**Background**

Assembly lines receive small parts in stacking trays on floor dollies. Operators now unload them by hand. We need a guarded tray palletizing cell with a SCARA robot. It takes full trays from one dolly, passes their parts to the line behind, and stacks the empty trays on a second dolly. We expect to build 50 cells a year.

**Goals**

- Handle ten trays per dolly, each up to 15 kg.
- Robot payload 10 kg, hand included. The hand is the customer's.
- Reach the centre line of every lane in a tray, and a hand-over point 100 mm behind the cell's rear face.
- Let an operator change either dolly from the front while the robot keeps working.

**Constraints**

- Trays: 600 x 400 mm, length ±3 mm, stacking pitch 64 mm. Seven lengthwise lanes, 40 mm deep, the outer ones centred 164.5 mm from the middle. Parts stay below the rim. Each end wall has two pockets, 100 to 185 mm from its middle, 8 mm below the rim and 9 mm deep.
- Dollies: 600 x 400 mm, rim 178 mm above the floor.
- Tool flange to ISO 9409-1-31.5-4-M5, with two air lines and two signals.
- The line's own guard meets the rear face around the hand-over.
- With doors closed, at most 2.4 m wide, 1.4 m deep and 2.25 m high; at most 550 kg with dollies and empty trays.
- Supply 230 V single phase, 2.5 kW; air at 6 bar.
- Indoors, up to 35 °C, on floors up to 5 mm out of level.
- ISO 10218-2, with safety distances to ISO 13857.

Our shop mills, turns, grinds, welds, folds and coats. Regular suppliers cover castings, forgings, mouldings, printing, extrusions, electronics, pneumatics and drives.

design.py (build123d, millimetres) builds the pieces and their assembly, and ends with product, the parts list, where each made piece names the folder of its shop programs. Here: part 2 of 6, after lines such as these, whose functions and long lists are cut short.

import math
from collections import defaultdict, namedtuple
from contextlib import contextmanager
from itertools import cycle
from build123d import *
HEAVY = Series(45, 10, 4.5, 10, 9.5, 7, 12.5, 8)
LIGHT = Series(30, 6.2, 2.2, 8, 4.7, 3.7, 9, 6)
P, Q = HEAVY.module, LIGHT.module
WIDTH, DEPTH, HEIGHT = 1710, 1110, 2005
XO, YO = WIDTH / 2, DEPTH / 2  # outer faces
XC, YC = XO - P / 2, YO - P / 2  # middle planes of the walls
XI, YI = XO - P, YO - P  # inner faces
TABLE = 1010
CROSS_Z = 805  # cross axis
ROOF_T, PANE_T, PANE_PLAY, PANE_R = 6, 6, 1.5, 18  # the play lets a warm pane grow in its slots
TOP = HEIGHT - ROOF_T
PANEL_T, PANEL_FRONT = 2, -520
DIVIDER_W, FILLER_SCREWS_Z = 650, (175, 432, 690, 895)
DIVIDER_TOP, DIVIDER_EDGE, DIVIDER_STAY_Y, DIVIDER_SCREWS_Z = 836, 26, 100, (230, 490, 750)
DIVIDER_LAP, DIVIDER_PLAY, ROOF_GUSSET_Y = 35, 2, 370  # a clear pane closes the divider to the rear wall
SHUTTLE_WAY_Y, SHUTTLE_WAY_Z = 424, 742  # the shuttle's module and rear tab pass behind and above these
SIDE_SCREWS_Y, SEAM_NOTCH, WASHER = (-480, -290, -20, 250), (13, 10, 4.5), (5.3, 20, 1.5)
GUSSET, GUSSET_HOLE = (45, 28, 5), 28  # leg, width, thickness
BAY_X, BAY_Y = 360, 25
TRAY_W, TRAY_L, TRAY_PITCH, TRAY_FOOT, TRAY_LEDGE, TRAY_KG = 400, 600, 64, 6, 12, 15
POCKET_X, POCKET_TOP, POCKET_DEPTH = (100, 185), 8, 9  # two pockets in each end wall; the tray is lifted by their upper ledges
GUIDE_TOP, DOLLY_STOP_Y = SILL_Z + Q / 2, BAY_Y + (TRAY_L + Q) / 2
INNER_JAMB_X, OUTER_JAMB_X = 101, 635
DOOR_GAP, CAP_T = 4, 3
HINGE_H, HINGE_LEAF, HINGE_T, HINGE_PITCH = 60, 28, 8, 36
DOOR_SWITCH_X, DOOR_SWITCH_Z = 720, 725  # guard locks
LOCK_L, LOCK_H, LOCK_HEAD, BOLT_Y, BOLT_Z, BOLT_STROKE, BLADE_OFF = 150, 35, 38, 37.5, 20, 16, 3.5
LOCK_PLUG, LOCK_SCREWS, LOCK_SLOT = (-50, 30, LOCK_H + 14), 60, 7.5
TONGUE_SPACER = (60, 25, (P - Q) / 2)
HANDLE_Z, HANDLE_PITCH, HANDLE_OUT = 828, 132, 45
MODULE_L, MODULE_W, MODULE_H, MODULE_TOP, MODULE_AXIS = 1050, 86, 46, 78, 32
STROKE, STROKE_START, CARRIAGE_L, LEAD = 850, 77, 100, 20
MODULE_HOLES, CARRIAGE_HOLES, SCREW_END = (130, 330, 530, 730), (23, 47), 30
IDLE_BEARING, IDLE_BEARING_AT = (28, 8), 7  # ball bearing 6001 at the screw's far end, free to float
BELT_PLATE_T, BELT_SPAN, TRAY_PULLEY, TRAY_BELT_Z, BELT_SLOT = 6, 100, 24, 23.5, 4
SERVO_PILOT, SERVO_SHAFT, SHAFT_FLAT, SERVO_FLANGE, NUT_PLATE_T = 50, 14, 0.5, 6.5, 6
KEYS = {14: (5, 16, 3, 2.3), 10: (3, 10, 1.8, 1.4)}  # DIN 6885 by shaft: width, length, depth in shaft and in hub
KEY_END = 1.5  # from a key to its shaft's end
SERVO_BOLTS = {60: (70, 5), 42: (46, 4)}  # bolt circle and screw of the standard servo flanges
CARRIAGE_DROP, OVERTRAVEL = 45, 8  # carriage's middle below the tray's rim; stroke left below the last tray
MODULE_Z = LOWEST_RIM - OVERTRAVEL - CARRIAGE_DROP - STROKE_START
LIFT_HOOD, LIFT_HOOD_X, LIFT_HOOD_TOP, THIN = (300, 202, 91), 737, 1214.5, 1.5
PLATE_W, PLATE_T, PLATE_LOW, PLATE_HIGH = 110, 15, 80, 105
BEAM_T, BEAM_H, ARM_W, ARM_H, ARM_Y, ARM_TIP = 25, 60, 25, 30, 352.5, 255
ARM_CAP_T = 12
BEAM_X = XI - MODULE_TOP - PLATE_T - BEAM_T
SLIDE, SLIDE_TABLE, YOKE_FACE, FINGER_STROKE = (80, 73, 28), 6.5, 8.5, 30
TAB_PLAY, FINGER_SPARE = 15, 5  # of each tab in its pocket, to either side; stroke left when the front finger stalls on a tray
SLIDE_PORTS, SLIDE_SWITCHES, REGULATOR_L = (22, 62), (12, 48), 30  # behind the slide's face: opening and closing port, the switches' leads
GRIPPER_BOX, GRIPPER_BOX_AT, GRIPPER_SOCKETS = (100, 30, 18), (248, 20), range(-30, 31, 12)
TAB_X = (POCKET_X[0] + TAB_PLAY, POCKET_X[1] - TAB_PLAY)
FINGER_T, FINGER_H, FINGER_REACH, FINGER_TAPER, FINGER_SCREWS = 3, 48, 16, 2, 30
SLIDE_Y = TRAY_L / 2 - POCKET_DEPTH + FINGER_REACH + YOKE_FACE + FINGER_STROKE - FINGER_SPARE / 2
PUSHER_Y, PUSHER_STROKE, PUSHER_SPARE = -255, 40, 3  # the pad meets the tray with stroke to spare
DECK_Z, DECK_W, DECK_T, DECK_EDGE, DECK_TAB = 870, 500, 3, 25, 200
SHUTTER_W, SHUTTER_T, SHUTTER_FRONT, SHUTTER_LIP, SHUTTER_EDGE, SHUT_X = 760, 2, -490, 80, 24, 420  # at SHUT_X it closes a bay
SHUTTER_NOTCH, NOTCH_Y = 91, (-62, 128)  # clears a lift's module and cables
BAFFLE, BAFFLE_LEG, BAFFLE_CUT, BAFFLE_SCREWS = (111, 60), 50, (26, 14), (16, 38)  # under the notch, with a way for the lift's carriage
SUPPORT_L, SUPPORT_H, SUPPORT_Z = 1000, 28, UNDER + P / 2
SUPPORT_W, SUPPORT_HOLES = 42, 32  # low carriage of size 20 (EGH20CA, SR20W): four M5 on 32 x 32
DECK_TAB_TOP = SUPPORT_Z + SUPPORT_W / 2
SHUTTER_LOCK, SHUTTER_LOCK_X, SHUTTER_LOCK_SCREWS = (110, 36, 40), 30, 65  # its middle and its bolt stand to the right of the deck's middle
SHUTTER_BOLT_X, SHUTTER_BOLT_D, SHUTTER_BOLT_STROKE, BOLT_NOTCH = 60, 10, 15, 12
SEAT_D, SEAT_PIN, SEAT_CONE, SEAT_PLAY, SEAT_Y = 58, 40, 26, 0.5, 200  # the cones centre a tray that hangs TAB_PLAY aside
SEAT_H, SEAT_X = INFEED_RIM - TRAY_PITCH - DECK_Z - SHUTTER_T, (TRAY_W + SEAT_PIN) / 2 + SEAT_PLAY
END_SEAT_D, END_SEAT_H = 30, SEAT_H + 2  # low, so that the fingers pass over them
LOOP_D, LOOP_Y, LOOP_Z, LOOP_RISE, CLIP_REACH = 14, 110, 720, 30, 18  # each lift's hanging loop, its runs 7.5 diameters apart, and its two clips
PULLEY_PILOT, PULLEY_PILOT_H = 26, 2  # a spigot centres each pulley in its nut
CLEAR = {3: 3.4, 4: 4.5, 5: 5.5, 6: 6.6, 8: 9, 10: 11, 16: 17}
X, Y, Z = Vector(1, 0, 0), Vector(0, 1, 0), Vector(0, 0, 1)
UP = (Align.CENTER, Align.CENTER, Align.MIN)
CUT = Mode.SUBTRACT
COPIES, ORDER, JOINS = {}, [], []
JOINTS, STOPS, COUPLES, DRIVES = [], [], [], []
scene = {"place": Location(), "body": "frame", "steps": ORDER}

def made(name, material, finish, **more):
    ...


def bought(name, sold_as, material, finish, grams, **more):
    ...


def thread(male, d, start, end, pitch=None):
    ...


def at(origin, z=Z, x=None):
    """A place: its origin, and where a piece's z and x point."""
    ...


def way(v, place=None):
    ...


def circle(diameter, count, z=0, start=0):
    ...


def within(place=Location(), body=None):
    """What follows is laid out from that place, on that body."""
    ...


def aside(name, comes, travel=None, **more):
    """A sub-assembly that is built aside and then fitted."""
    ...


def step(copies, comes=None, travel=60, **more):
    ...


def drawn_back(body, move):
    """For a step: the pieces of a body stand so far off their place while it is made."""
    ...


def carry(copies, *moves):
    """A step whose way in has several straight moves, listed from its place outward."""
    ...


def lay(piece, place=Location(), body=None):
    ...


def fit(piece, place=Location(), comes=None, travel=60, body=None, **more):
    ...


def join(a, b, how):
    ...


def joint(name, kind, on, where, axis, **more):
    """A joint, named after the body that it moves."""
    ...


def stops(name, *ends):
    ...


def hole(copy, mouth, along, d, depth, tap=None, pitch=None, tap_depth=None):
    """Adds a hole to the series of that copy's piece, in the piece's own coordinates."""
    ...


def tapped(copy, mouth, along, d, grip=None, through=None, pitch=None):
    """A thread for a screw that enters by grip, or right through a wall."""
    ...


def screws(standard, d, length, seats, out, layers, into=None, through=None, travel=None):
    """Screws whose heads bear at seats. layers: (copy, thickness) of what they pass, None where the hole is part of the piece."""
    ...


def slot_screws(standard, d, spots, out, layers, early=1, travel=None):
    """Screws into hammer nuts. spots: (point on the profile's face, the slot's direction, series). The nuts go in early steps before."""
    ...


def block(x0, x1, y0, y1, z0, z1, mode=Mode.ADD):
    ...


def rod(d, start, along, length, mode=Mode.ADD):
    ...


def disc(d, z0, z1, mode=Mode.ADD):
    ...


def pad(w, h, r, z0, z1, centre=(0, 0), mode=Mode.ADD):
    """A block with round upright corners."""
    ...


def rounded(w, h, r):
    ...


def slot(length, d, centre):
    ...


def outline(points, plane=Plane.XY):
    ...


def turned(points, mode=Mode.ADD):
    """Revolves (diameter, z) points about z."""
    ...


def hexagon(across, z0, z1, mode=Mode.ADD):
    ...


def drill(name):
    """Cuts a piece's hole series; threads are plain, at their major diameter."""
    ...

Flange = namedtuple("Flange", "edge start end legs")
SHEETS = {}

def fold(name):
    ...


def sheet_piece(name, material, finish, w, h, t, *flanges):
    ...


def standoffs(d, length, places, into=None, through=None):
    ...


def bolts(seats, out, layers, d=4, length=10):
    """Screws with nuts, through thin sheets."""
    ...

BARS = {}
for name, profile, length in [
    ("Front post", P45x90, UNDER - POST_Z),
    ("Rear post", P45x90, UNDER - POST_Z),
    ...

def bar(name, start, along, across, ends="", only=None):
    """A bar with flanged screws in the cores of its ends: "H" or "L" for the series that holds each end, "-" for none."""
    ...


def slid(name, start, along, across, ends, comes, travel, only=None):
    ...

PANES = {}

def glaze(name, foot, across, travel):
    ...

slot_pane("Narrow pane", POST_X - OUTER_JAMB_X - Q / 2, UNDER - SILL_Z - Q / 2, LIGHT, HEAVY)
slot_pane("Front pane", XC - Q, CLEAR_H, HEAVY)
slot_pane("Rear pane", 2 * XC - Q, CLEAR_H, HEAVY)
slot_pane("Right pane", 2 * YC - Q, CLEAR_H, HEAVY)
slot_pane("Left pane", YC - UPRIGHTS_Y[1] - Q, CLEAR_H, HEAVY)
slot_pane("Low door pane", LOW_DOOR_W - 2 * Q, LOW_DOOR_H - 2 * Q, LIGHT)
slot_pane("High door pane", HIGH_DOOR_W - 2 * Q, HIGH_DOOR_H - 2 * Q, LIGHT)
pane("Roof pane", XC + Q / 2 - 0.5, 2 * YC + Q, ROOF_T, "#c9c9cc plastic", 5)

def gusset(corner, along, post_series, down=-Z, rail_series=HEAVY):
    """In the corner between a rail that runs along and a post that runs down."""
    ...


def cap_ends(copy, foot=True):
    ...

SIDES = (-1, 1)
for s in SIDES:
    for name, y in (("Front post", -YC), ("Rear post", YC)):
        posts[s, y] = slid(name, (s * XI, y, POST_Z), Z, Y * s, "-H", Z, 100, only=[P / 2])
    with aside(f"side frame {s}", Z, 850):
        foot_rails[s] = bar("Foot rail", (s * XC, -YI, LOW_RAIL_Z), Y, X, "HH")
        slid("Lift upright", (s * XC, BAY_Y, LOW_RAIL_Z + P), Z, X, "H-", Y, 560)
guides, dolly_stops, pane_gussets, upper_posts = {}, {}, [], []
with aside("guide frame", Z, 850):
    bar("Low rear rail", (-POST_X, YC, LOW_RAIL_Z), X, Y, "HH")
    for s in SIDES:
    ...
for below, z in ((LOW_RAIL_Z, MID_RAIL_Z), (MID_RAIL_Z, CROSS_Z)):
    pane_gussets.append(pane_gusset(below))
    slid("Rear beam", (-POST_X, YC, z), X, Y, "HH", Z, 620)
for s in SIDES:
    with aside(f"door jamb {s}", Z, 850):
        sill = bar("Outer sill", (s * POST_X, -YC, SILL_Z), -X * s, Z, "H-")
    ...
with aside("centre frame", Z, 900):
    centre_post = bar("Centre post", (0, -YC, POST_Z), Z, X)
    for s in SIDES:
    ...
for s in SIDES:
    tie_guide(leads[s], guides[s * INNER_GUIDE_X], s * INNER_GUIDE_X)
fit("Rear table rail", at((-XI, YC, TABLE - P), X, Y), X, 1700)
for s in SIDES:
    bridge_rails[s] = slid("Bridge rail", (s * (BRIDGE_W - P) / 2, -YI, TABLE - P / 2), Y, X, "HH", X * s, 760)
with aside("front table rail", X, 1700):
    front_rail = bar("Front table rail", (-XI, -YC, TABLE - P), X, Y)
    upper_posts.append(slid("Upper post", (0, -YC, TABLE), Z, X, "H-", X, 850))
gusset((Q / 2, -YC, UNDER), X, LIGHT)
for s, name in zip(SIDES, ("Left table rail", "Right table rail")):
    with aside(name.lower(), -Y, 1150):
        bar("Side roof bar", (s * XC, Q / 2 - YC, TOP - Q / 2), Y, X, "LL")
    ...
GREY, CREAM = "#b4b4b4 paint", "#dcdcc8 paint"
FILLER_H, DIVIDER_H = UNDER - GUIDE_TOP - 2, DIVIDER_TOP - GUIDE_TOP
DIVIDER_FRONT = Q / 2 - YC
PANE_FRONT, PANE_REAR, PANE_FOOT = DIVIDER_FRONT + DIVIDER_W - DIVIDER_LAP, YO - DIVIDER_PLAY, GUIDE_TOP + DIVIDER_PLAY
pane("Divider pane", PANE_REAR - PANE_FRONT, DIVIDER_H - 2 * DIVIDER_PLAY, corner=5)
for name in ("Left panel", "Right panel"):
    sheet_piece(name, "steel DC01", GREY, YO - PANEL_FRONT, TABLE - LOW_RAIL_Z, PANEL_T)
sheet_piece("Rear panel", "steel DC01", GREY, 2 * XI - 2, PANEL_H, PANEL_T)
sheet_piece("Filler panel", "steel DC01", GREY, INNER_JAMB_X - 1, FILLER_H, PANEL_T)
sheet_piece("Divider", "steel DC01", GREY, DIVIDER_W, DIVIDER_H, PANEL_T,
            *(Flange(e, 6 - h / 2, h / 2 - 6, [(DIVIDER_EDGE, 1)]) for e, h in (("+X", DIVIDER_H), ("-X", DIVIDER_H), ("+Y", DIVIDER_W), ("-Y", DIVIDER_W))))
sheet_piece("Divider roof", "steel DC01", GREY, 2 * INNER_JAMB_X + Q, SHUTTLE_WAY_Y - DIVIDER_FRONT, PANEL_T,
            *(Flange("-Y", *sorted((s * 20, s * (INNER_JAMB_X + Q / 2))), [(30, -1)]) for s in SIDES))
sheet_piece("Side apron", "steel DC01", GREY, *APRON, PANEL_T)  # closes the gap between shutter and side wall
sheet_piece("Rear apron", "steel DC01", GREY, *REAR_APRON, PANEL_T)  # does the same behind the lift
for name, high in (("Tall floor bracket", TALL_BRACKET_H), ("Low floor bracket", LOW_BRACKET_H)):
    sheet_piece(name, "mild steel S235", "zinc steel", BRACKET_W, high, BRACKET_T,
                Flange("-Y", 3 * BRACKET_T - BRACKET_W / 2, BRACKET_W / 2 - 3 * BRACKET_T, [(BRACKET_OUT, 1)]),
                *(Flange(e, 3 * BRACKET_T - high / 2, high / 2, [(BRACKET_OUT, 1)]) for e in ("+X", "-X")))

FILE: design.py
def pane_bolts(sheet, spots, holder, thick, length):
    """Wide holes let the pane grow with heat, and large washers keep it from creeping. spots lie on its right face."""
    faces = [Vector(spot) - X * PANE_T for spot in spots]
    for face in faces:
        hole(sheet, face, X, CLEAR[6], PANE_T)
    step([lay("Large washer", at(face, -X)) for face in faces], -X, 10)
    screws("ISO7380", 5, length, [face - X * WASHER[2] for face in faces], -X, [(None, WASHER[2] + PANE_T), (holder, thick)])
    carry([lay("Nut M5", at(Vector(spot) + X * thick, X)) for spot in spots], X * 60, -Y * 150)


def divider():
    """Between the bays. The centre post holds its front, the stay its foot, and a roof that is tied to both jambs its top.

    A clear pane carries it on to the rear wall, and holds up the roof's rear end.
    """
    front, side = DIVIDER_FRONT, -DIVIDER_EDGE / 2
    with aside("divider", [Y * 3 + Z * 4, X * 330, Z * 14, Y * 50, Z * 900]):
        wall = fit("Divider", at((side, front + DIVIDER_W / 2, GUIDE_TOP + DIVIDER_H / 2), X, Y))
        roof = fit("Divider roof", Pos(0, (front + SHUTTLE_WAY_Y) / 2, DIVIDER_TOP), Z, 40)
        bolts([(0, y, DIVIDER_TOP + PANEL_T) for y in (-400, -150, DIVIDER_STAY_Y)], Z, [(roof, PANEL_T), (wall, PANEL_T)])
        corner = Vector(side, ROOF_GUSSET_Y, DIVIDER_TOP)
        top = fit("Gusset", at(corner, Y, X), -Z, 30)
        bolts([corner + (GUSSET_HOLE, 0, PANEL_T)], Z, [(roof, PANEL_T), (top, GUSSET[2])], 5, 14)
    slot_screws("ISO7380", 5, [((0, front, z), Z, LIGHT) for z in DIVIDER_SCREWS_Z], Y, [(wall, PANEL_T)], early=2, travel=30)
    slot_screws("ISO7380", 5, [((0, DIVIDER_STAY_Y, GUIDE_TOP), X, LIGHT)], Z, [(wall, PANEL_T)], early=3, travel=90)
    slot_screws("ISO7380", 5, [((s * INNER_JAMB_X, front, DIVIDER_TOP - 16), Z, LIGHT) for s in SIDES], Y, [(roof, PANEL_T)], early=4)
    sheet = lay("Divider pane", at((side - PANE_T, (PANE_FRONT + PANE_REAR) / 2, PANE_FOOT), X, Y))
    carry([sheet], -X * 330, -Y * 1150)
    pane_bolts(sheet, [(side, PANE_FRONT + DIVIDER_LAP / 2, z) for z in DIVIDER_SCREWS_Z], wall, PANEL_T, 16)
    for holder, spot in pane_gussets + [(top, corner - Z * GUSSET_HOLE)]:
        pane_bolts(sheet, [spot], holder, GUSSET[2], 20)


# ---- Doors
HINGE = "polyamide leaf hinge 56 x 60 for profile 30, 180 degrees"
bought("Hinge frame leaf", HINGE, "PA6-GF30", "black plastic", 35)
bought("Hinge door leaf", HINGE, "PA6-GF30", "black plastic", 20)
bought("Bow handle", "bow handle, hole spacing 132", "PA6-GF30", "black plastic", 75)
GUARD_LOCK = "coded safety switch with guard lock 1300 N, locked by spring, released by a solenoid 24 V 5 W, two channels"
bought("Door switch", GUARD_LOCK, "PBT-GF30", "black plastic", 330)
bought("Door switch bolt", GUARD_LOCK, "stainless steel 304", "stainless steel", 35)
bought("Door switch tag", "coded tongue for a guard lock", "stainless steel 304", "stainless steel", 35)
made("Tongue spacer", "aluminium 6061-T6", "aluminium")
bought("Dock switch", "coded safety switch 24 V, two channels; its tag belongs to the guard of the line", "PBT-GF30", "yellow plastic", 70)


def hinge_leaf(name, side):
    with BuildPart() as leaf:
        extrude(Plane.XZ * Pos(side * HINGE_LEAF / 2, 0) * rounded(HINGE_LEAF - 0.2, HINGE_H, 4), amount=HINGE_T, dir=Y)
        disc(14.6, -HINGE_H / 2, HINGE_H / 2, CUT)
        for z0, z1 in ((-9.9, 9.9),) if side > 0 else ((-HINGE_H / 2, -10), (10, HINGE_H / 2)):
            disc(14, z0, z1)
            block(0, side * 9, 0, 6, z0, z1)
        disc(6.1 if side > 0 else 6, -HINGE_H / 2, HINGE_H / 2, CUT if side > 0 else Mode.ADD)
        for z in (-HINGE_PITCH / 2, HINGE_PITCH / 2):
            rod(10.5, (side * (Q + DOOR_GAP) / 2, 0, z), Y, 3.2, CUT)
        drill(name)
    return leaf.part


def make_hinge_frame_leaf():
    return hinge_leaf("Hinge frame leaf", -1)


def make_hinge_door_leaf():
    return hinge_leaf("Hinge door leaf", 1)


def make_bow_handle():
    half = HANDLE_PITCH / 2
    with BuildPart() as handle:
        with BuildSketch(Plane.XZ):
            RectangleRounded(HANDLE_PITCH + 28, 2 * HANDLE_OUT, 30)
            RectangleRounded(HANDLE_PITCH - 24, 2 * HANDLE_OUT - 28, 18, mode=CUT)
            Rectangle(200, 100, align=(Align.CENTER, Align.MAX), mode=CUT)
        extrude(amount=13, both=True)
        fillet([e for e in handle.edges() if abs(e.center().Y) > 12.9 and e.center().Z > 1], 5)
        for x in (-half, half):
            rod(10, (x, 0, 8), Z, HANDLE_OUT, CUT)
        drill("Bow handle")
    return handle.part


def make_door_switch():
    """x runs along the frame and y toward the door, whose tongue enters the head from z = 0."""
    with BuildPart() as switch:
        pad(LOCK_L, 63, 3, 0, 6, (0, 18.5))
        pad(LOCK_L, 41, 3, 6, LOCK_H, (0, 29.5))
        block(LOCK_HEAD - 33, LOCK_HEAD + 33, 19, 50, 0, 7, CUT)  # the tongue's foot
        block(LOCK_HEAD - 6, LOCK_HEAD + 6, BOLT_Y - 11, BOLT_Y + 11, 0, LOCK_H - 5, CUT)  # its blade
        rod(6.1, (-10, BOLT_Y, BOLT_Z), X, LOCK_HEAD + 21, CUT)
        rod(14.1, (-10, BOLT_Y, BOLT_Z), -X, 20 + BOLT_STROKE, CUT)
        rod(12, LOCK_PLUG, -Z, LOCK_PLUG[2] - LOCK_H)  # M12 plug
        for s in SIDES:  # slots, to set it toward the door
            extrude(Pos(s * LOCK_SCREWS, -LOCK_SLOT / 2) * Rot(0, 0, 90) * slot(LOCK_SLOT, CLEAR[5], (0, 0)), amount=6, mode=CUT)
    return switch.part


def make_door_switch_bolt():
    """Drawn locked."""
    with BuildPart() as bolt:
        rod(6, (-10, BOLT_Y, BOLT_Z), X, LOCK_HEAD + 20)
        rod(14, (-10, BOLT_Y, BOLT_Z), -X, 20)
    return bolt.part


def make_door_switch_tag():
    """The blade stands off the middle, so that the tongue suits the low doors one way round and the upper door the other."""
    with BuildPart() as tongue:
        pad(56, 22, 3, 0, 3)
        block(-1.5, 1.5, BLADE_OFF - 7, BLADE_OFF + 7, 3, BOLT_Z + 7)
        rod(6.5, (-1.5, BLADE_OFF, BOLT_Z), X, 3, CUT)
        drill("Door switch tag")
    return tongue.part


def make_tongue_spacer():
    """The table rail is thicker than the upper door."""
    with BuildPart() as spacer:
        Box(*TONGUE_SPACER, align=UP)
        drill("Tongue spacer")
    return spacer.part


def make_dock_switch():
    with BuildPart() as switch:
        pad(88, 25, 3, 0, 14)
        disc(12, -14, 0)  # M12 plug
        drill("Dock switch")
    return switch.part


DOOR_SWITCHES = {}


def door_switch(lock, spot, toward, series=LIGHT, forward=0):
    """On the back of the frame, set forward in its slots; its bolt passes through the door's tongue."""
    place = at(Vector(spot) + toward * forward, Y, toward.cross(Y))
    with within(place):
        switch, bolt = lay("Door switch"), lay("Door switch bolt", body=lock)
        step([switch, bolt], Z, 200 if series is LIGHT else 40)
        slot_screws("ISO7380", 5, [((k * LOCK_SCREWS, -forward, 0), X, series) for k in SIDES], Z, [(None, 6)], travel=LOCK_H + 20)
        joint(lock, "slide", "frame", (0, BOLT_Y, BOLT_Z), X, range=[-BOLT_STROKE, 0])
    stops(lock, (-BOLT_STROKE, bolt, switch), (0, bolt, switch))
    DRIVES.append({"joint": lock, "by": [switch, bolt], "rated": 10, "peak": 25, "speed": 200})
    DOOR_SWITCHES[lock] = switch, place


def door_tongue(lock, turn, spacer):
    with within(DOOR_SWITCHES[lock][1] * at((LOCK_HEAD, BOLT_Y - turn * BLADE_OFF, 0), Z, X * turn)):
        layers = [(fit("Tongue spacer", Pos(0, 0, -spacer), Z, 20), spacer)] if spacer else []
        layers.insert(0, (fit("Door switch tag", comes=Z, travel=20), 3))
        slot_screws("ISO7380", 5, [((k * 18, 0, -spacer), X, LIGHT) for k in SIDES], Z, layers, early=len(layers), travel=40)


def door(name, kind, hinge_x, s, z, hinges_z):
    """A framed door that reaches from its hinges toward s and swings out. The high one is locked at both free corners."""
    wide, high = BARS[kind + " door rail"][1] + 2 * Q, BARS[kind + " door stile"][1]
    near, far, front = hinge_x + s * (DOOR_GAP + Q) / 2, hinge_x + s * (DOOR_GAP / 2 + wide - Q / 2), -YC - Q / 2
    locks = {lock: place for lock, (_, place) in DOOR_SWITCHES.items() if lock.startswith(name)}
    unlocked = {copy: move for lock, place in locks.items() for copy, move in drawn_back(lock, way(-X * BOLT_STROKE, place)).items()}
    with within(body=name), aside(name, -Y, 100, aside=unlocked):
        stiles = [bar(kind + " door stile", (near, -YC, z), Z, X)]
        slid(kind + " door rail", (near + s * Q / 2, -YC, z + Q / 2), X * s, Y, "LL", -Z, 40)
        stiles.append(fit(kind + " door stile", at((far, -YC, z), Z, X), Z, 40))
        glaze(kind + " door pane", ((near + far) / 2, -YC, z + Q - LIGHT.depth), X, high)
        top = slid(kind + " door rail", (near + s * Q / 2, -YC, z + high - Q / 2), X * s, Y, "LL", Z, 40)
        for stile in stiles:
            cap_ends(stile)
        holder, turn = (stiles[1], 1) if kind == "Low" else (top, -1)
        for lock in locks:
            door_tongue(lock, turn, TONGUE_SPACER[2] if "foot" in lock else 0)
        if kind == "Low":
            handle = fit("Bow handle", at((far, front, HANDLE_Z), -Y, Z), -Y)
            slot_screws("ISO4762", 5, [((far, front, HANDLE_Z + k * HANDLE_PITCH / 2), Z, LIGHT) for k in SIDES], -Y, [(handle, 8)])
    for hinge_z in hinges_z:
        place = at((hinge_x, front - HINGE_T, hinge_z), Z * s, X * s)
        leaves = [lay("Hinge frame leaf", place), lay("Hinge door leaf", place, name)]
        step(leaves, -Y, 30)
        for k, leaf in enumerate(leaves):
            with within(body=(None, name)[k]):
                spots = [((hinge_x + (2 * k - 1) * s * (Q + DOOR_GAP) / 2, front, hinge_z + n * HINGE_PITCH / 2), Z, LIGHT) for n in SIDES]
                slot_screws("ISO7380", 5, spots, -Y, [(leaf, HINGE_T - 3.2)], early=1 + k)
    joint(name, "hinge", "frame", (hinge_x, front - HINGE_T, hinges_z[0]), -Z * s, range=[0, 180], holds_by="hand", after=dict.fromkeys(locks, -BOLT_STROKE))
    stops(name, (0, holder, DOOR_SWITCHES[name + " lock"][0]), (180, *leaves))


def roof_and_panes():
    floor, bars_z = TABLE - HEAVY.depth, TOP - Q / 2
    glaze("Front pane", (-XC / 2, -YC, floor), X, 1020)
    for s in SIDES:
        slid("Front roof bar", (s * Q / 2, -YC, bars_z), X * s, Y, "LL" if s < 0 else "-L", Z, 50)
    with aside("rear roof bars", Z, 50):
        bar("Rear roof bar", (Q / 2 - XC, YC, bars_z), X, Y, "LL")
        slid("Side roof bar", (0, Q / 2 - YC, bars_z), Y, X, "LL", X, 860)
    gusset((Q / 2, Q / 2 - YC, bars_z), X, LIGHT, Y, LIGHT)  # for the right bar, which covers the left one's key hole
    door_switch("upper door lock", (DOOR_SWITCH_X, Q / 2 - YC, bars_z), -Z)
    door_switch("upper door foot lock", (DOOR_SWITCH_X, -YI, TABLE - P / 2), Z, HEAVY, LOCK_SLOT)
    for post in upper_posts:
        cap_ends(post, foot=False)
    bare = len(ORDER)
    for s in SIDES:
        w, h = PANES["Roof pane"][:2]
        roof = fit("Roof pane", at((s * (w + 1) / 2, -s * h / 2, TOP), Z, X * s), Z)
        spots = [((s * x, y * YC, TOP), X, LIGHT) for x in (70, 415, 760) for y in SIDES] + [((s * XC, 0, TOP), Y, LIGHT)]
        for spot, _, _ in spots:  # wide holes let the pane grow with heat
            hole(roof, Vector(spot), Z, CLEAR[6], ROOF_T)
        slot_screws("ISO7380", 5, spots, Z, [(None, ROOF_T)])
    fit("Large washer", Pos(0, 0, HEIGHT), Z, 10)
    slot_screws("ISO7380", 5, [((0, 0, TOP), Y, LIGHT)], Z, [(None, WASHER[2] + ROOF_T)], early=len(ORDER) - bare)


# ======================================================================================================================
# Servo motors and belts
# ======================================================================================================================
SERVOS = {  # flange, length, pilot and its height, shaft and its length, grams, as sold
    "Lift servo": (60, 130, SERVO_PILOT, 3, SERVO_SHAFT, 30, 1700, "AC servo motor 400 W, 200 V, 1.27 N m, 3000 rpm, multi-turn encoder, 24 V spring brake 2.4 N m"),
    "Shuttle servo": (60, 85, SERVO_PILOT, 3, SERVO_SHAFT, 30, 950, "AC servo motor 200 W, 200 V, 0.64 N m, 3000 rpm, multi-turn encoder"),
    "Quill servo": (60, 108, SERVO_PILOT, 3, SERVO_SHAFT, 30, 1300, "AC servo motor 200 W, 200 V, 0.64 N m, 3000 rpm, 6000 at most, multi-turn encoder, 24 V spring brake 1.3 N m"),
    "Wrist servo": (42, 118, 35, 24, 10, 46, 1050, "AC servo gear motor 100 W, 200 V, 5 to 1 planetary head, 1.45 N m, 600 rpm, multi-turn encoder, 24 V spring brake 1.6 N m at the shaft"),
}
for name, (*_, grams, sold_as) in SERVOS.items():
    bought(name, sold_as, "aluminium, steel and copper", "black paint", round(0.8 * grams))
    bought(name + " shaft", sold_as, "steel C45", "bright steel", round(0.2 * grams))
NUT_PLATES = {60: ("Large nut plate", 60, 24), 42: ("Small nut plate", 46, 35.4)}  # by servo flange: name, side, middle hole
for name, side, _ in NUT_PLATES.values():
    sheet_piece(name, "mild steel S235", "zinc steel", side, side, NUT_PLATE_T)


def make_servo(name):
    """The flange lies on z = 0, the shaft points up."""
    size, length, pilot, high, shaft = SERVOS[name][:5]
    with BuildPart() as case:
        pad(size, size, 4, 22 - length, 0)
        pad(size - 4, size - 4, 4, -length, 22 - length)  # encoder cover
        circle_d, d = SERVO_BOLTS[size]
        for p in circle(circle_d + 10 * d, 4, start=45):  # corner reliefs for the screws' heads
            pad(9 * d + 0.5, 9 * d + 0.5, d, -length, -SERVO_FLANGE, (p.X, p.Y), CUT)
        block(-9, 9, size / 2 - 3, size / 2 + 9, 2 - length, 20 - length)  # keyed socket for power, brake and encoder
        disc(pilot - 0.03, 0, high)
        disc(shaft + 0.1, -60, high, CUT)
        disc(size / 2 + 1, -55.1, -14.9, CUT)
        drill(name)
    return case.part


def make_servo_shaft(name):
    size, _, _, _, shaft, length = SERVOS[name][:6]
    with BuildPart() as rotor:
        turned([(0, -59), (shaft, -59), (shaft, length - 0.5), (shaft - 1, length), (0, length)])
        disc(size / 2, -55, -15)
        block(shaft / 2 - SHAFT_FLAT, shaft, -shaft, shaft, length - 20, length, CUT)
        keyway(shaft, length)
    return rotor.part


for shaft, (wide, long, _, _) in KEYS.items():
    bought(f"Parallel key {wide}", f"parallel key DIN6885 A {wide} x {wide} x {long}, steel C45", "steel C45", "bright steel", round(wide * wide * long / 140, 1))


def key_place(shaft, end):
    """On the floor of the keyway, which lies opposite the flat."""
    _, long, deep, _ = KEYS[shaft]
    return at((deep - shaft / 2, 0, end - KEY_END - long / 2), -X, Z)


def keyway(shaft, end):
    wide, long = KEYS[shaft][:2]
    extrude(key_place(shaft, end) * slot(long - wide, wide, (0, 0)), amount=wide, dir=-X, mode=CUT)


def make_parallel_key(shaft):
    wide, long = KEYS[shaft][:2]
    with BuildPart() as key:
        extrude(slot(long - wide, wide, (0, 0)), amount=wide)
        chamfer(key.faces().sort_by(Axis.Z)[-1].edges(), 0.3)
    return key.part


def fit_key(shaft, end):
    fit(f"Parallel key {KEYS[shaft][0]}", key_place(shaft, end), -X, 8)


def nut_plate(size):
    name, side, bore = NUT_PLATES[size]
    with BuildPart() as plate:
        pad(side, side, 4, 0, NUT_PLATE_T)
        disc(bore, 0, NUT_PLATE_T, CUT)
        drill(name)
    return plate.part


def make_large_nut_plate():
    return nut_plate(60)


def make_small_nut_plate():
    return nut_plate(42)


def servo(name, place, body, thick, flat):
    """Fits a servo behind a plate. Its screws pass the plate's slots into a nut plate, so the belt is tightened from the motor's side."""
    size = SERVOS[name][0]
    circle_d, d = SERVO_BOLTS[size]
    with within(place):
        case, shaft = lay(name), lay(name + " shaft", Rot(0, 0, flat), body)
        step([case, shaft], -Z, 55)
        with within(Rot(0, 0, flat), body):
            fit_key(*SERVOS[name][4:6])
        nuts = fit(NUT_PLATES[size][0], Pos(0, 0, thick), Z, 45)
        screws("ISO4762", d, 20, circle(circle_d, 4, -SERVO_FLANGE, 45), -Z, [(case, SERVO_FLANGE), (None, thick)], nuts, through=NUT_PLATE_T)
        joint(body, "hinge", scene["body"], (0, 0, 0), Z)
    return case, shaft


Tooth = namedtuple("Tooth", "pitch width land back depth face")
GT3, HTD5 = Tooth(3, 9, 0.38, 0.8, 1.15, 10), Tooth(5, 15, 0.57, 1.2, 2.05, 17)


def pitch_r(tooth, teeth):
    return teeth * tooth.pitch / 2 / math.pi


def belt_span(tooth, n1, n2, teeth):
    rest, gap = (teeth - (n1 + n2) / 2) * tooth.pitch, pitch_r(tooth, n2) - pitch_r(tooth, n1)
    return round((rest + math.sqrt(rest ** 2 - 8 * gap ** 2)) / 4, 2)


def belt_point(tooth, n1, n2, span, s, h):
    """The point s along the loop, clockwise from the top of the first pulley, and h outside the pitch line."""
    r1, r2 = pitch_r(tooth, n1), pitch_r(tooth, n2)
    a = math.asin((r1 - r2) / span)
    run, wrap = span * math.cos(a), r2 * (math.pi - 2 * a)
    if s < run:
        return (r1 + h) * math.sin(a) + s * math.cos(a), (r1 + h) * math.cos(a) - s * math.sin(a)
    if s < run + wrap:
        t = math.pi / 2 - a - (s - run) / r2
        return span + (r2 + h) * math.cos(t), (r2 + h) * math.sin(t)
    s -= run + wrap
    if s < run:
        return span + (r2 + h) * math.sin(a) - s * math.cos(a), -(r2 + h) * math.cos(a) - s * math.sin(a)
    t = a - math.pi / 2 - (s - run) / r1
    return (r1 + h) * math.cos(t), (r1 + h) * math.sin(t)


def hull(r1, r2, span, z=0):
    """Two circles on the x axis with their tangents."""
    a = math.asin((r1 - r2) / span)
    p, q = Vector(r1 * math.sin(a), r1 * math.cos(a), z), Vector(span + r2 * math.sin(a), r2 * math.cos(a), z)
    pm, qm = Vector(p.X, -p.Y, z), Vector(q.X, -q.Y, z)
    return Face(Wire([Edge.make_line(q, p), Edge.make_three_point_arc(p, (-r1, 0, z), pm), Edge.make_line(pm, qm), Edge.make_three_point_arc(qm, (span + r2, 0, z), q)]))


def make_belt(tooth, n1, n2, teeth):
    span, low = belt_span(tooth, n1, n2, teeth), -tooth.width / 2
    form = [(-0.3, 0), (-0.14, 1), (0.14, 1), (0.3, 0)]
    inside = [belt_point(tooth, n1, n2, span, (k + 0.5 + u) * tooth.pitch, -tooth.land - v * tooth.depth) for k in range(teeth) for u, v in form]
    back = hull(pitch_r(tooth, n1) + tooth.back, pitch_r(tooth, n2) + tooth.back, span, low)
    with BuildPart() as belt:
        extrude(Face(back.outer_wire(), [Wire.make_polygon([(x, y, low) for x, y in inside])]), amount=tooth.width, dir=Z)
    return belt.part


def pulley_phase(tooth, n1, n2, teeth, which):
    """The angle at which a belt tooth lies in that pulley."""
    span = belt_span(tooth, n1, n2, teeth)
    spots = [Vector(belt_point(tooth, n1, n2, span, (k + 0.5) * tooth.pitch, 0)) for k in range(teeth)]
    far = max(spots, key=lambda p: p.X) - X * span if which else min(spots, key=lambda p: p.X)
    return round(math.degrees(math.atan2(far.Y, far.X)), 2)


def pulley(name, tooth, teeth, bore, pilot_side=0):
    tip, rim = pitch_r(tooth, teeth) - tooth.land - 0.02, tooth.pitch / 3
    form = [(-0.38, 0), (-0.2, 1), (0.2, 1), (0.38, 0)]
    points = [Vector(tip - v * (tooth.depth + 0.15), 0).rotate(Axis.Z, (k + u) * 360 / teeth) for k in range(teeth) for u, v in form]
    with BuildPart() as wheel:
        extrude(outline([(p.X, p.Y) for p in points]), amount=tooth.face / 2, both=True)
        for side in SIDES:
            disc(round(2 * tip + tooth.pitch + 1), side * tooth.face / 2, side * (tooth.face / 2 + rim))
        if pilot_side:
            face, d = tooth.face / 2 + rim, PULLEY_PILOT - 0.02
            spigot = [(0, 0), (d, 0), (d, PULLEY_PILOT_H - 0.3), (d - 0.6, PULLEY_PILOT_H), (0, PULLEY_PILOT_H)]
            turned([(across, pilot_side * (face + z)) for across, z in spigot])
        disc(bore, -tooth.face, tooth.face, CUT)
        if bore in KEYS:
            wide, _, _, deep = KEYS[bore]
            block(-bore / 2 - deep, 0, -wide / 2, wide / 2, -tooth.face, tooth.face, CUT)
        drill(name)
    return wheel.part


def set_pulley(name, place, comes, body, bore, tooth, teeth):
    """The shaft's key drives the pulley; a set screw on the flat keeps it in its place."""
    with within(place, body):
        wheel = fit(name, comes=comes, travel=25)
        tip, length = round(pitch_r(tooth, teeth) - tooth.land, 1), 8 if tooth is HTD5 else 5
        tapped(wheel, X * tip, -X, 4, through=tip + 0.5 - bore / 2)
        fit(f"Set screw M4x{length}", at(X * (bore / 2 - SHAFT_FLAT + length), X), X, 16)
    return wheel


# ======================================================================================================================
# Tray axes
# ======================================================================================================================
MODULE = f"ball screw linear module, steel U-rail {MODULE_W}, screw 20 x {LEAD}, stroke {STROKE}"
bought("Module rail", MODULE, "steel C45", "blackened steel", 10500)
bought("Module carriage", MODULE, "bearing steel", "blackened steel", 1400)
bought("Module screw", MODULE, "bearing steel", "bright steel", 2300)
bought("Module cover", MODULE, "aluminium 6063-T6", "black anodised aluminium", 450)
bought("Tray pulley", f"timing pulley HTD 5M, {TRAY_PULLEY} teeth, 15 mm belt, bore 14 with keyway", "aluminium 6061", "aluminium", 70)
TRAY_BELT = (TRAY_PULLEY, TRAY_PULLEY, TRAY_PULLEY + 2 * BELT_SPAN // HTD5.pitch)
bought("Tray belt", f"timing belt HTD 5M, 15 wide, endless, {TRAY_BELT[2] * HTD5.pitch} long", "rubber", "black rubber", 18)
sheet_piece("Belt plate", "mild steel S235", "zinc steel", 192, 2 * MODULE_AXIS, BELT_PLATE_T)
GUARD_W, GUARD_H, GUARD_D = 196, 68, 30
sheet_piece("Belt guard", "steel DC01", GREY, GUARD_W, GUARD_H, THIN, Flange("-Y", 4 - GUARD_W / 2, GUARD_W / 2 - 4, [(GUARD_D, 1)]),
            *(Flange(e, 4 - GUARD_H / 2, GUARD_H / 2, [(GUARD_D, 1)]) for e in ("+X", "-X")))
GUARD_POSTS = [(53, -27), (53, 27), (-48, 0)]
BELT_PLATE_X = 41  # the plate's middle from the screw


def make_module_rail():
    """x runs from the idle end to the driven end; the seat is z = 0."""
    half, near, far = MODULE_W / 2, STROKE_START - CARRIAGE_L / 2, STROKE_START + STROKE + CARRIAGE_L / 2
    with BuildPart() as rail:
        block(0, MODULE_L, -half, half, 0, MODULE_H)
        block(near - 10, far + 10, -30, 30, 12, MODULE_H, CUT)
        for side in SIDES:
            block(near - 10, far + 10, side * 30, side * 33, 27, 37, CUT)  # ball track
            rod(12, (near - 10, side * 20, 22), X, 10)  # buffers
            rod(12, (far, side * 20, 22), X, 10)
        block(0, near - 10, -38, 38, MODULE_H, 60)  # bearing blocks
        block(far + 10, MODULE_L, -half, half, MODULE_H, 60)
        rod(12.1, (5, 0, MODULE_AXIS), X, near - 15, CUT)
        rod(IDLE_BEARING[0] + 0.05, (IDLE_BEARING_AT - 1, 0, MODULE_AXIS), X, IDLE_BEARING[1] + 2, CUT)
        rod(15.1, (far + 10, 0, MODULE_AXIS), X, MODULE_L - far, CUT)
        rod(32.2, (MODULE_L - 40.1, 0, MODULE_AXIS), X, 18.2, CUT)
        drill("Module rail")
    return rail.part


def make_module_carriage():
    half = CARRIAGE_L / 2
    with BuildPart() as carriage:
        block(-half, half, -29.9, 29.9, 13, 57)
        block(-half, half, -32.95, 32.95, 27.05, 36.95)
        block(-35, 35, -54, 54, MODULE_H + 1, MODULE_TOP)
        block(-35, 35, -40, 40, 57, MODULE_TOP, CUT)
        rod(20.1, (-half, 0, MODULE_AXIS), X, CARRIAGE_L, CUT)
        drill("Module carriage")
    return carriage.part


def make_module_screw():
    """Its ball track is left plain."""
    near, far, end = STROKE_START - CARRIAGE_L / 2 - 9, STROKE_START + STROKE + CARRIAGE_L / 2 + 9, MODULE_L + SCREW_END
    with BuildPart() as screw:
        turned([(0, 6), (12, 6), (12, near), (20, near), (20, far), (15, far), (15, MODULE_L), (SERVO_SHAFT, MODULE_L), (SERVO_SHAFT, end), (0, end)])
        disc(32, MODULE_L - 40, MODULE_L - 22)  # paired angular-contact bearings
        disc(IDLE_BEARING[0], IDLE_BEARING_AT, IDLE_BEARING_AT + IDLE_BEARING[1])
        block(SERVO_SHAFT / 2 - SHAFT_FLAT, SERVO_SHAFT, -SERVO_SHAFT, SERVO_SHAFT, end - 20, end, CUT)
        keyway(SERVO_SHAFT, end)
    return screw.part


def make_module_cover():
    with BuildPart() as cover:
        block(0, MODULE_L - 15, -38, 38, 60, 62)
        drill("Module cover")
    return cover.part


def make_tray_pulley():
    return pulley("Tray pulley", HTD5, TRAY_PULLEY, SERVO_SHAFT)


def make_belt_plate():
    with BuildPart() as plate:
        pad(SHEETS["Belt plate"].w, SHEETS["Belt plate"].h, 3, 0, BELT_PLATE_T)
        rod(24, (-BELT_PLATE_X, 0, 0), Z, BELT_PLATE_T, CUT)
        motor = Vector(BELT_SPAN - BELT_PLATE_X, 0)
        extrude(slot(BELT_SLOT, SERVO_PILOT + 0.4, motor), amount=BELT_PLATE_T, mode=CUT)
        for p in circle(SERVO_BOLTS[60][0], 4, start=45):
            extrude(slot(BELT_SLOT, 6, motor + p), amount=BELT_PLATE_T, mode=CUT)
        drill("Belt plate")
    return plate.part

def tray_axis(name, place, now, motor, rating, **more):
    """A module with its belt drive; the carriage stands at now along it."""
    with within(place):
        with aside(name + " module", Z, 60):
            rail, carriage = lay("Module rail"), lay("Module carriage", Pos(now, 0, 0), name)
            screw = lay("Module screw", at((0, 0, MODULE_AXIS), X) * Rot(0, 0, pulley_phase(HTD5, *TRAY_BELT, 0)), name + " screw")
            step([rail, carriage, screw])
            joint(name + " screw", "hinge", "frame", (MODULE_L - 30, 0, MODULE_AXIS), X)
            with within(at((MODULE_L, 0, MODULE_AXIS), X)):
                plate = fit("Belt plate", Pos(BELT_PLATE_X, 0, 0), Z)
                screws("ISO7380", 6, 16, [(x, y, BELT_PLATE_T) for x in (-32, 32) for y in (-20, 18)], Z, [(plate, BELT_PLATE_T)], rail)
                with within(Rot(0, 0, pulley_phase(HTD5, *TRAY_BELT, 0)), name + " screw"):
                    fit_key(SERVO_SHAFT, SCREW_END)
                case, shaft = servo(motor, Pos(BELT_SPAN, 0, 0) * Rot(0, 0, -90), name + " rotor", BELT_PLATE_T, 90 + pulley_phase(HTD5, *TRAY_BELT, 1))
                wheels = [set_pulley("Tray pulley", Pos(k * BELT_SPAN, 0, TRAY_BELT_Z) * Rot(0, 0, pulley_phase(HTD5, *TRAY_BELT, k)), Z, name + body, SERVO_SHAFT, HTD5, TRAY_PULLEY)
                          for k, body in enumerate((" screw", " rotor"))]
                belt = fit("Tray belt", Pos(0, 0, TRAY_BELT_Z), in_place="wound")  # it slides on with the second pulley
        spots = [((x, y * P / 2, 0), X, HEAVY) for x in MODULE_HOLES for y in SIDES]
        for spot, _, _ in spots:
            hole(rail, Vector(spot) + Z * 12, -Z, 11, 6.5)
        slot_screws("ISO4762", 6, spots, Z, [(rail, 5.5)], early=2, travel=110)
        cover = fit("Module cover", comes=Z, travel=40)
        screws("ISO7380", 3, 6, [(x, y * 15, 62) for x in (12, MODULE_L - 30) for y in SIDES], Z, [(cover, 2)], rail, travel=100)
        joint(name, "slide", "frame", (now, 0, MODULE_AXIS), X, range=[STROKE_START - now, STROKE_START + STROKE - now], **more)
    stops(name, (STROKE_START - now, carriage, rail), (STROKE_START + STROKE - now, carriage, rail))
    COUPLES.append({"follows": name + " screw", "drive": name, "ratio": -360 / LEAD, "between": [screw, carriage], "unit": True})
    COUPLES.append({"follows": name + " rotor", "drive": name + " screw", "between": wheels[::-1], "belt": belt})
    DRIVES.append({"joint": name, "by": [case, shaft], "rated": rating, "peak": 3 * rating, "speed": 800, "brake": motor == "Lift servo"})
    return carriage, plate


# ---- Grippers: a U-frame that passes round the stack, with a finger at each end of the tray
made("Carriage plate", "aluminium 6061-T6", "aluminium")
made("Gripper beam", "aluminium 6061-T6", "aluminium")
made("Gripper arm", "aluminium 6061-T6", "#3c4046 anodised aluminium")
bought("Arm cap", f"self-adhesive buffer {ARM_W} x {ARM_H} x {ARM_CAP_T}", "PA6", "black plastic", 8)
sheet_piece("Finger", "stainless steel 304", "stainless steel", 2 * TAB_X[1], FINGER_H, FINGER_T, Flange("-Y", -TAB_X[1], TAB_X[1], [(FINGER_REACH, -1)]),
            *(Flange("+Y", *sorted(s * x for x in TAB_X), [(FINGER_REACH, 1)]) for s in SIDES))
sheet_piece("Lift hood", "steel DC01", CREAM, *LIFT_HOOD[:2], THIN, Flange("+Y", 4 - LIFT_HOOD[0] / 2, LIFT_HOOD[0] / 2 - 4, [(LIFT_HOOD[2], 1)]),
            *(Flange(e, -LIFT_HOOD[1] / 2, LIFT_HOOD[1] / 2 - 4, [(LIFT_HOOD[2], 1)]) for e in ("+X", "-X")))
sheet_piece("Notch baffle", "steel DC01", GREY, *BAFFLE, PANEL_T, Flange("-Y", BAFFLE[0] / 2 - P + 2 * PANEL_T, BAFFLE[0] / 2, [(BAFFLE_LEG, -1)]))
AIR_SLIDE = f"air cylinder 2 x 20 x {FINGER_STROKE} with a slide table on a ball guide for 500 N and 15 N m, double-acting, with a spring that keeps it out and two switches"
PUSHER = f"round air cylinder 25 x {PUSHER_STROKE}, double-acting, with rubber pad"
bought("Finger slide", AIR_SLIDE, "aluminium 6061", "aluminium", 340)
bought("Finger slide yoke", AIR_SLIDE, "steel C45", "bright steel", 420)
bought("Finger regulator", "pressure regulator fitting M5 for 4 mm tube, with check valve, set to 2 bar", "brass C360", "nickel", 16,
       threads=[thread(True, 5, (0, 0, 0), (0, 0, -5))])
bought("Gripper box", "sensor distributor 24 V, six M8 sockets, M12 plug of eight poles", "PBT-GF30", "dark grey plastic", 70)
bought("Centring cylinder", PUSHER, "aluminium 6061", "#8fe0a0 paint", 160)
bought("Centring rod", PUSHER, "stainless steel 304", "black plastic", 90)
bought("Light sensor", "light sensor 24 V with background suppression, 200 mm, M8 plug", "PBT-GF30", "dark grey plastic", 40)
bought("Dolly sensor", "light sensor 24 V in a guard post", "PBT-GF30", "black plastic", 110)
bought("Loop clip", f"cable saddle {LOOP_D}, lined steel, with a long foot for one M5 screw", "mild steel", "zinc steel", 9)


def make_carriage_plate():
    with BuildPart() as plate:
        block(-PLATE_W / 2, PLATE_W / 2, -PLATE_LOW, PLATE_HIGH, 0, PLATE_T)
        drill("Carriage plate")
    return plate.part


def make_gripper_beam():
    with BuildPart() as beam:
        Box(2 * ARM_Y + ARM_W, BEAM_H, BEAM_T, align=UP)
        drill("Gripper beam")
    return beam.part


def make_gripper_arm():
    with BuildPart() as arm:
        block(0, BEAM_X - ARM_TIP, -ARM_W / 2, ARM_W / 2, -ARM_H / 2, ARM_H / 2)
        drill("Gripper arm")
    return arm.part


def make_arm_cap():
    with BuildPart() as cap:
        pad(ARM_W, ARM_H, 2, 0, ARM_CAP_T)
    return cap.part


def make_finger():
    """Its two tabs enter the pockets of the tray's end wall and carry it beyond its outer lanes; the lower flange stiffens it."""
    with BuildPart() as finger:
        fold("Finger")
        for x in (s * x for s in SIDES for x in TAB_X):  # lead-ins on the tabs' corners
            corner = [(x - FINGER_TAPER, FINGER_REACH), (x, FINGER_REACH - FINGER_TAPER), (x + FINGER_TAPER, FINGER_REACH)]
            extrude(outline(corner, Plane.XZ), amount=FINGER_H, both=True, mode=CUT)
        drill("Finger")
    return finger.part


def make_lift_hood():
    with BuildPart() as hood:
        fold("Lift hood")
        pad(PLATE_W + 6, 180, 5, 0, THIN, (0, -LIFT_HOOD[1] / 2), CUT)  # way for the carriage
        drill("Lift hood")
    return hood.part


def slide_guide(play, z0, z1, mode):
    """The table's ball rail, under the body."""
    low = -SLIDE[2] / 2
    block(-4 - play, 4 + play, low - 1, low + 3, z0, z1, mode)
    block(-6.5 - play, 6.5 + play, low + 3 - play, low + 6 + play, z0, z1, mode)


def make_finger_slide():
    """The rods leave at z = 0 toward +z."""
    w, long, high = SLIDE
    with BuildPart() as body:
        pad(w, high, 2, -long, 0)
        slide_guide(0.03, -long, 0, CUT)
        for s in SIDES:
            rod(10.1, (s * 18, 1, 0), -Z, 30, CUT)
            rod(20.1, (s * 18, 1, -20), -Z, FINGER_STROKE + 8, CUT)
        drill("Finger slide")
    return body.part


def make_finger_slide_yoke():
    """Table, end plate and pistons, drawn retracted. The table's guide carries the finger; the rods only push."""
    w, long, high = SLIDE
    with BuildPart() as yoke:
        block(1 - w / 2, w / 2 - 1, -high / 2 - SLIDE_TABLE, high / 2 - 1, 0.5, YOKE_FACE)
        block(1 - w / 2, w / 2 - 1, -high / 2 - SLIDE_TABLE, -high / 2 - 0.5, 1 - long, 0.5)
        slide_guide(0, 1 - long, 0.5, Mode.ADD)
        for s in SIDES:
            rod(10, (s * 18, 1, 1), -Z, 21 + FINGER_STROKE)
            rod(20, (s * 18, 1, -20 - FINGER_STROKE), -Z, 8)
        drill("Finger slide yoke")
    return yoke.part


def make_finger_regulator():
    with BuildPart() as fitting:
        turned([(0, -5), (5, -5), (5, 0), (11, 0), (11, REGULATOR_L - 4), (8, REGULATOR_L - 4), (8, REGULATOR_L), (0, REGULATOR_L)])
        hexagon(12, 0, 6)
    return fitting.part


def make_gripper_box():
    """Its sockets look down, and its plug toward the loop."""
    long, high, deep = GRIPPER_BOX
    with BuildPart() as box:
        pad(long, high, 3, 0, deep)
        for x in GRIPPER_SOCKETS:
            rod(8, (x, -high / 2, deep / 2), -Y, 5)
        rod(12, (-long / 2, 0, deep / 2), -X, 12)
        drill("Gripper box")
    return box.part


def make_loop_clip():
    """The screw is the z axis; the loop passes along y."""
    with BuildPart() as clip:
        block(-7, CLIP_REACH, -6, 6, 0, 2)
        rod(LOOP_D + 4, (CLIP_REACH, -6, LOOP_D / 2 + 2.1), Y, 12)
        rod(LOOP_D, (CLIP_REACH, -6, LOOP_D / 2 + 2.1), Y, 12, CUT)
        drill("Loop clip")
    return clip.part


def make_notch_baffle():
    """Keeps an arm from passing up through the shutter's notch while a dolly is changed."""
    with BuildPart() as baffle:
        fold("Notch baffle")
        pad(2 * BAFFLE_CUT[0], 2 * BAFFLE_CUT[1], 3, 0, PANEL_T, (-BAFFLE[0] / 2, -BAFFLE[1] / 2), CUT)
        drill("Notch baffle")
    return baffle.part


def make_centring_cylinder():
    with BuildPart() as barrel:
        turned([(0, 0), (38, 0), (40, 1), (40, 74), (34, 80), (10.1, 80), (10.1, 68), (25.1, 68), (25.1, 60 - PUSHER_STROKE), (0, 60 - PUSHER_STROKE)])
        drill("Centring cylinder")
    return barrel.part


def make_centring_rod():
    foot, face = 60 - PUSHER_STROKE, BEAM_X - BAY_X - TRAY_W / 2 - PUSHER_STROKE + PUSHER_SPARE
    with BuildPart() as piston:
        turned([(0, foot), (25, foot), (25, foot + 8), (10, foot + 8), (10, 82), (52, 82), (52, face - 2), (48, face), (0, face)])
    return piston.part


def make_light_sensor():
    with BuildPart() as sensor:
        pad(46, 32, 3, 0, 16)
        rod(10, (0, -10, 16), Z, 2)  # lens, level with the rim of a gripped tray
        rod(8, (0, -16, 8), -Y, 10)
        drill("Light sensor")
    return sensor.part


def make_dolly_sensor():
    with BuildPart() as sensor:
        pad(66, 30, 3, 0, 4)
        pad(30, 30, 3, 4, 100)
        drill("Dolly sensor")
    return sensor.part


def air_drive(name, on, where, axis, ends, fixed, moving, newtons):
    joint(name, "slide", on, where, axis, range=list(ends))
    stops(name, *((end, moving, fixed) for end in ends))
    DRIVES.append({"joint": name, "by": [fixed, moving], "rated": newtons, "peak": round(1.2 * newtons), "speed": 200})


def lift(name, rim, closed):
    """Laid out for the right bay, from the middle of the bay's depth.

    The rear finger, at the end of its stroke, is the tray's datum lengthwise. The front one stands nearer, is fed at a lower pressure,
    and stalls when it has pushed the tray against it. The slides' holes lie off the arms' middle, and the left lift has its arms turned over.
    """
    rear = round(way(Y).Y)
    carriage, belt_plate = tray_axis(name, at((XI, 0, MODULE_Z), -X, Z), rim - CARRIAGE_DROP - MODULE_Z, "Lift servo", 360,
                                     **{} if closed else {"after": {"shuttle": -2 * BAY_X}})
    with within(Pos(0, 0, rim), name):
        plate = fit("Carriage plate", at((XI - MODULE_TOP, 0, 0), -X, -Y), -X)
        spots = [(BEAM_X + BEAM_T, j * CARRIAGE_HOLES[1], k * CARRIAGE_HOLES[0] - CARRIAGE_DROP) for j in SIDES for k in SIDES]
        screws("ISO4762", 6, 25, spots, -X, [(plate, PLATE_T)], carriage)
        with aside(name + " gripper", Z, 200):
            beam = fit("Gripper beam", at((BEAM_X + BEAM_T, 0, (BEAM_H - ARM_H) / 2), -X, -Y))
            for s in SIDES:
                end, spare, newtons = ("rear", 0, 310) if s == rear else ("front", FINGER_SPARE, 100)
                arm = fit("Gripper arm", at((BEAM_X, s * ARM_Y, 0), Z * rear, -X), -X)
                screws("ISO4762", 6, 40, [(BEAM_X + BEAM_T, s * ARM_Y, z) for z in (-7.5, 7.5)], X, [(beam, BEAM_T)], arm)
                join(fit("Arm cap", at((ARM_TIP, s * ARM_Y, 0), -X, Y), -X, 20), arm, "glue")
                finger, out, drop = f"{name} {end} finger", (FINGER_STROKE - spare) * closed, (ARM_H + SLIDE[2]) / 2
                with within(at((BAY_X, s * SLIDE_Y + rear * FINGER_SPARE / 2, -drop), -Y * s, X * s)):
                    body, yoke = lay("Finger slide"), lay("Finger slide yoke", Pos(0, 0, out), finger)
                    step([body, yoke], -Y, 30)
                    screws("ISO4762", 5, 40, [(x, SLIDE[2] / 2 + ARM_H, SLIDE_Y - ARM_Y) for x in (-33, 33)], Y, [(arm, ARM_H)], body)
                    if spare:
                        port = Vector(s * SLIDE[0] / 2, 0, -SLIDE_PORTS[1])
                        tapped(body, port, -X * s, 5, 5)
                        fit("Finger regulator", at(port, X * s), X * s, 15)
                    with within(Pos(0, 0, out + YOKE_FACE), finger):
                        # The work lift's fingers stand aside by their play: the centring cylinder pushes the pockets' walls against all four tabs
                        tongue = fit("Finger", Pos(s * TAB_PLAY * closed, drop - POCKET_TOP - FINGER_H / 2, 0), Z, 30)
                        screws("ISO7380", 5, 10, [(k * FINGER_SCREWS, 0, FINGER_T) for k in SIDES], Z, [(tongue, FINGER_T)], yoke, through=8)
                    air_drive(finger, name, (0, 0, 0), Z, (-out, FINGER_STROKE - out), body, yoke, newtons)
            clip_at = Vector(BEAM_X + BEAM_T, LOOP_Y + CLIP_REACH, LOOP_RISE)
            clip = fit("Loop clip", at(clip_at, X, -Y), X, 20)
            screws("ISO7380", 5, 12, [clip_at + X * 2], X, [(clip, 2)], beam)
            sensor = fit("Light sensor", at((BEAM_X, 110, 10), -X, -Y), -X)  # finds the top of the stack
            screws("ISO4762", 4, 25, [(BEAM_X - 16, 110 + y, 10) for y in (-16, 16)], -X, [(sensor, 16)], beam)
            with within(at((BEAM_X + BEAM_T, *GRIPPER_BOX_AT), X, Y)):
                box = fit("Gripper box", comes=Z, travel=20)
                screws("ISO4762", 4, 25, [(k * (GRIPPER_BOX[0] / 2 - 8), 0, GRIPPER_BOX[2]) for k in SIDES], Z, [(box, GRIPPER_BOX[2])], beam)
            if closed:
                with within(at((BEAM_X, PUSHER_Y, 15), -X)):
                    barrel, piston = lay("Centring cylinder"), lay("Centring rod", body="centring")
                    step([barrel, piston], Z, 30)
                    screws("ISO4762", 5, 35, [(x, 0, -BEAM_T) for x in (-12, 12)], -Z, [(beam, BEAM_T)], barrel)
                    air_drive("centring", name, (0, 0, 80), Z, (0, PUSHER_STROKE), barrel, piston, 120)  # on 3 bar
        screws("ISO4762", 6, 40, [(BEAM_X, y, z) for y in (-30, 30) for z in (-2, 32)], -X, [(beam, BEAM_T)], plate, through=PLATE_T)
    clip = fit("Loop clip", at((XC, P, LOOP_Z), Y, -X), Y, 20)
    slot_screws("ISO7380", 5, [((XC, P, LOOP_Z), Z, HEAVY)], Y, [(clip, 2)])
    baffle = fit("Notch baffle", Pos(XO - PANEL_T - BAFFLE[0] / 2, P + BAFFLE[1] / 2, DIVIDER_TOP), Y, 20)
    slot_screws("ISO7380", 5, [((XC, P, DIVIDER_TOP - down), Z, HEAVY) for down in BAFFLE_SCREWS], Y, [(baffle, PANEL_T)])
    top, high = MODULE_Z + MODULE_L + BELT_PLATE_T, LIFT_HOOD_TOP - THIN
    standoffs(5, round(high - top), [Pos(XI - MODULE_AXIS + x, y, top) for y, x in GUARD_POSTS], belt_plate, BELT_PLATE_T)
    hood = lay("Lift hood", at((LIFT_HOOD_X, 0, LIFT_HOOD_TOP - LIFT_HOOD[1] / 2), X, Y))
    carry([hood], Z * 260, -X * 300)
    screws("ISO7380", 5, 10, [(XI - MODULE_AXIS + x, y, LIFT_HOOD_TOP) for y, x in GUARD_POSTS], Z, [(hood, THIN)])


# ---- Shuttle: its deck carries the tray across, and the shutter on it closes the bay below for a change of dolly
DECK_FRONT, DECK_REAR = SUPPORT_H - YI, YI - MODULE_TOP
DECK_L = DECK_REAR - DECK_FRONT
sheet_piece("Shuttle deck", "aluminium 5052-H32", "aluminium", DECK_W, DECK_L, DECK_T,
            *(Flange(e, 12 - DECK_L / 2, DECK_L / 2 - 12, [(DECK_EDGE, -1)]) for e in ("+X", "-X")),
            Flange("+Y", -DECK_TAB / 2, DECK_TAB / 2, [(DECK_Z - CROSS_Z + 58, -1)]), Flange("-Y", -DECK_TAB / 2, DECK_TAB / 2, [(DECK_TAB_TOP - DECK_Z + DECK_T, 1)]))
SHUTTER_L, SHUTTER_Y = DECK_REAR - SHUTTER_FRONT, (DECK_REAR + SHUTTER_FRONT) / 2
NOTCHES = {s: sorted(BAY_Y + s * y - SHUTTER_Y for y in NOTCH_Y) for s in SIDES}
sheet_piece("Shutter", "aluminium 5052-H32", "#3c4046 anodised aluminium", SHUTTER_W, SHUTTER_L, SHUTTER_T,
            *(Flange("-Y", *sorted((s * (DECK_TAB / 2 + 8), s * (SHUTTER_W / 2 - 6))), [(SHUTTER_LIP, 1)]) for s in SIDES),
            *(Flange(e, *ends, [(SHUTTER_EDGE, -1)]) for e, s in (("-X", -1), ("+X", 1))
              for ends in ((6 - SHUTTER_L / 2, NOTCHES[s][0] - 6), (NOTCHES[s][1] + 6, SHUTTER_L / 2))))
SUPPORT = f"profile rail and carriage 20, low, {SUPPORT_L} long"
bought("Support rail", SUPPORT, "bearing steel", "ground steel", 2100)
bought("Support carriage", SUPPORT, "bearing steel", "ground steel", 240)
BOLT_LOCK = "safety switch with bolt lock 1300 N for sliding guards, bistable solenoid 24 V 5 W, guard and bolt watched in two channels"
bought("Shutter switch", BOLT_LOCK, "PBT-GF30", "black plastic", 280)
bought("Shutter switch bolt", BOLT_LOCK, "stainless steel 304", "stainless steel", 20)
SHUTTER_BOLT = Vector(SHUTTER_BOLT_X - SHUTTER_LOCK_X, -5, SUPPORT_H + DECK_T / 2)  # its shoulder in the lock, over the deck's front tab
made("Tray seat", "acetal (POM)", "white plastic")
made("End seat", "acetal (POM)", "white plastic")
END_SEAT = [(0, 0), (END_SEAT_D, 0), (END_SEAT_D, END_SEAT_H - 1), (END_SEAT_D - 2, END_SEAT_H), (0, END_SEAT_H)]
SEAT_TOP = SEAT_H + 4 + SEAT_CONE
SEAT = [(0, 0), (SEAT_D, 0), (SEAT_D, SEAT_H), (SEAT_PIN, SEAT_H), (SEAT_PIN, SEAT_H + 4), (SEAT_PIN - 2 * TAB_PLAY, SEAT_TOP), (0, SEAT_TOP)]


def make_shuttle_deck():
    with BuildPart() as deck:
        fold("Shuttle deck")
        top = DECK_TAB_TOP - DECK_Z + DECK_T
        extrude(Plane.XZ.offset(DECK_L / 2) * Pos(SHUTTER_BOLT_X, top) * rounded(BOLT_NOTCH, 2 * BOLT_NOTCH, 1), amount=DECK_T, dir=Y, mode=CUT)  # for the locks' bolts
        drill("Shuttle deck")
    return deck.part


def make_shutter():
    with BuildPart() as shutter:
        fold("Shutter")
        pad(DECK_TAB + 6, 40, 4, 0, SHUTTER_T, (0, -SHUTTER_L / 2), CUT)  # way for the deck's front tab
        for s, (front, rear) in NOTCHES.items():
            pad(2 * SHUTTER_NOTCH, rear - front, 5, 0, SHUTTER_T, (s * SHUTTER_W / 2, (front + rear) / 2), CUT)
        drill("Shutter")
    return shutter.part


def support_section(play):
    side = [(10, 0), (10, 6), (7.5, 8.5), (7.5, 11), (10, 13.5), (10, 15.5)]
    side = [(u + play, v + play * (v > 15)) for u, v in side]
    return outline(side + [(-u, v) for u, v in side[::-1]], Plane.YZ)


def make_support_rail():
    with BuildPart() as rail:
        extrude(support_section(0), amount=SUPPORT_L / 2, both=True)
        drill("Support rail")
    return rail.part


def make_support_carriage():
    with BuildPart() as carriage:
        block(-35, 35, -SUPPORT_W / 2, SUPPORT_W / 2, 6, SUPPORT_H)
        extrude(support_section(0.05), amount=35, both=True, mode=CUT)
        drill("Support carriage")
    return carriage.part


def make_shutter_switch():
    """The table rail is z = 0, and y points down."""
    long, high, deep = SHUTTER_LOCK
    with BuildPart() as switch:
        pad(2 * SHUTTER_LOCK_SCREWS + 20, high, 3, 0, 6)
        pad(long, high, 3, 6, deep)
        rod(SHUTTER_BOLT_D + 0.1, SHUTTER_BOLT, Y, high / 2 - SHUTTER_BOLT.Y, CUT)
        rod(SHUTTER_BOLT_D + 4.1, SHUTTER_BOLT - Y * 8, Y, 8 + SHUTTER_BOLT_STROKE, CUT)
        drill("Shutter switch")
    return switch.part


def make_shutter_switch_bolt():
    """Drawn open."""
    with BuildPart() as bolt:
        rod(SHUTTER_BOLT_D, SHUTTER_BOLT, Y, SHUTTER_LOCK[1] / 2 - SHUTTER_BOLT.Y)
        chamfer(bolt.faces().sort_by(Axis.Y)[-1].edges(), 1)
        rod(SHUTTER_BOLT_D + 4, SHUTTER_BOLT, -Y, 8)
    return bolt.part


def make_tray_seat():
    with BuildPart() as seat:
        turned(SEAT)
        drill("Tray seat")
    return seat.part


def make_end_seat():
    with BuildPart() as seat:
        turned(END_SEAT)
        drill("End seat")
    return seat.part
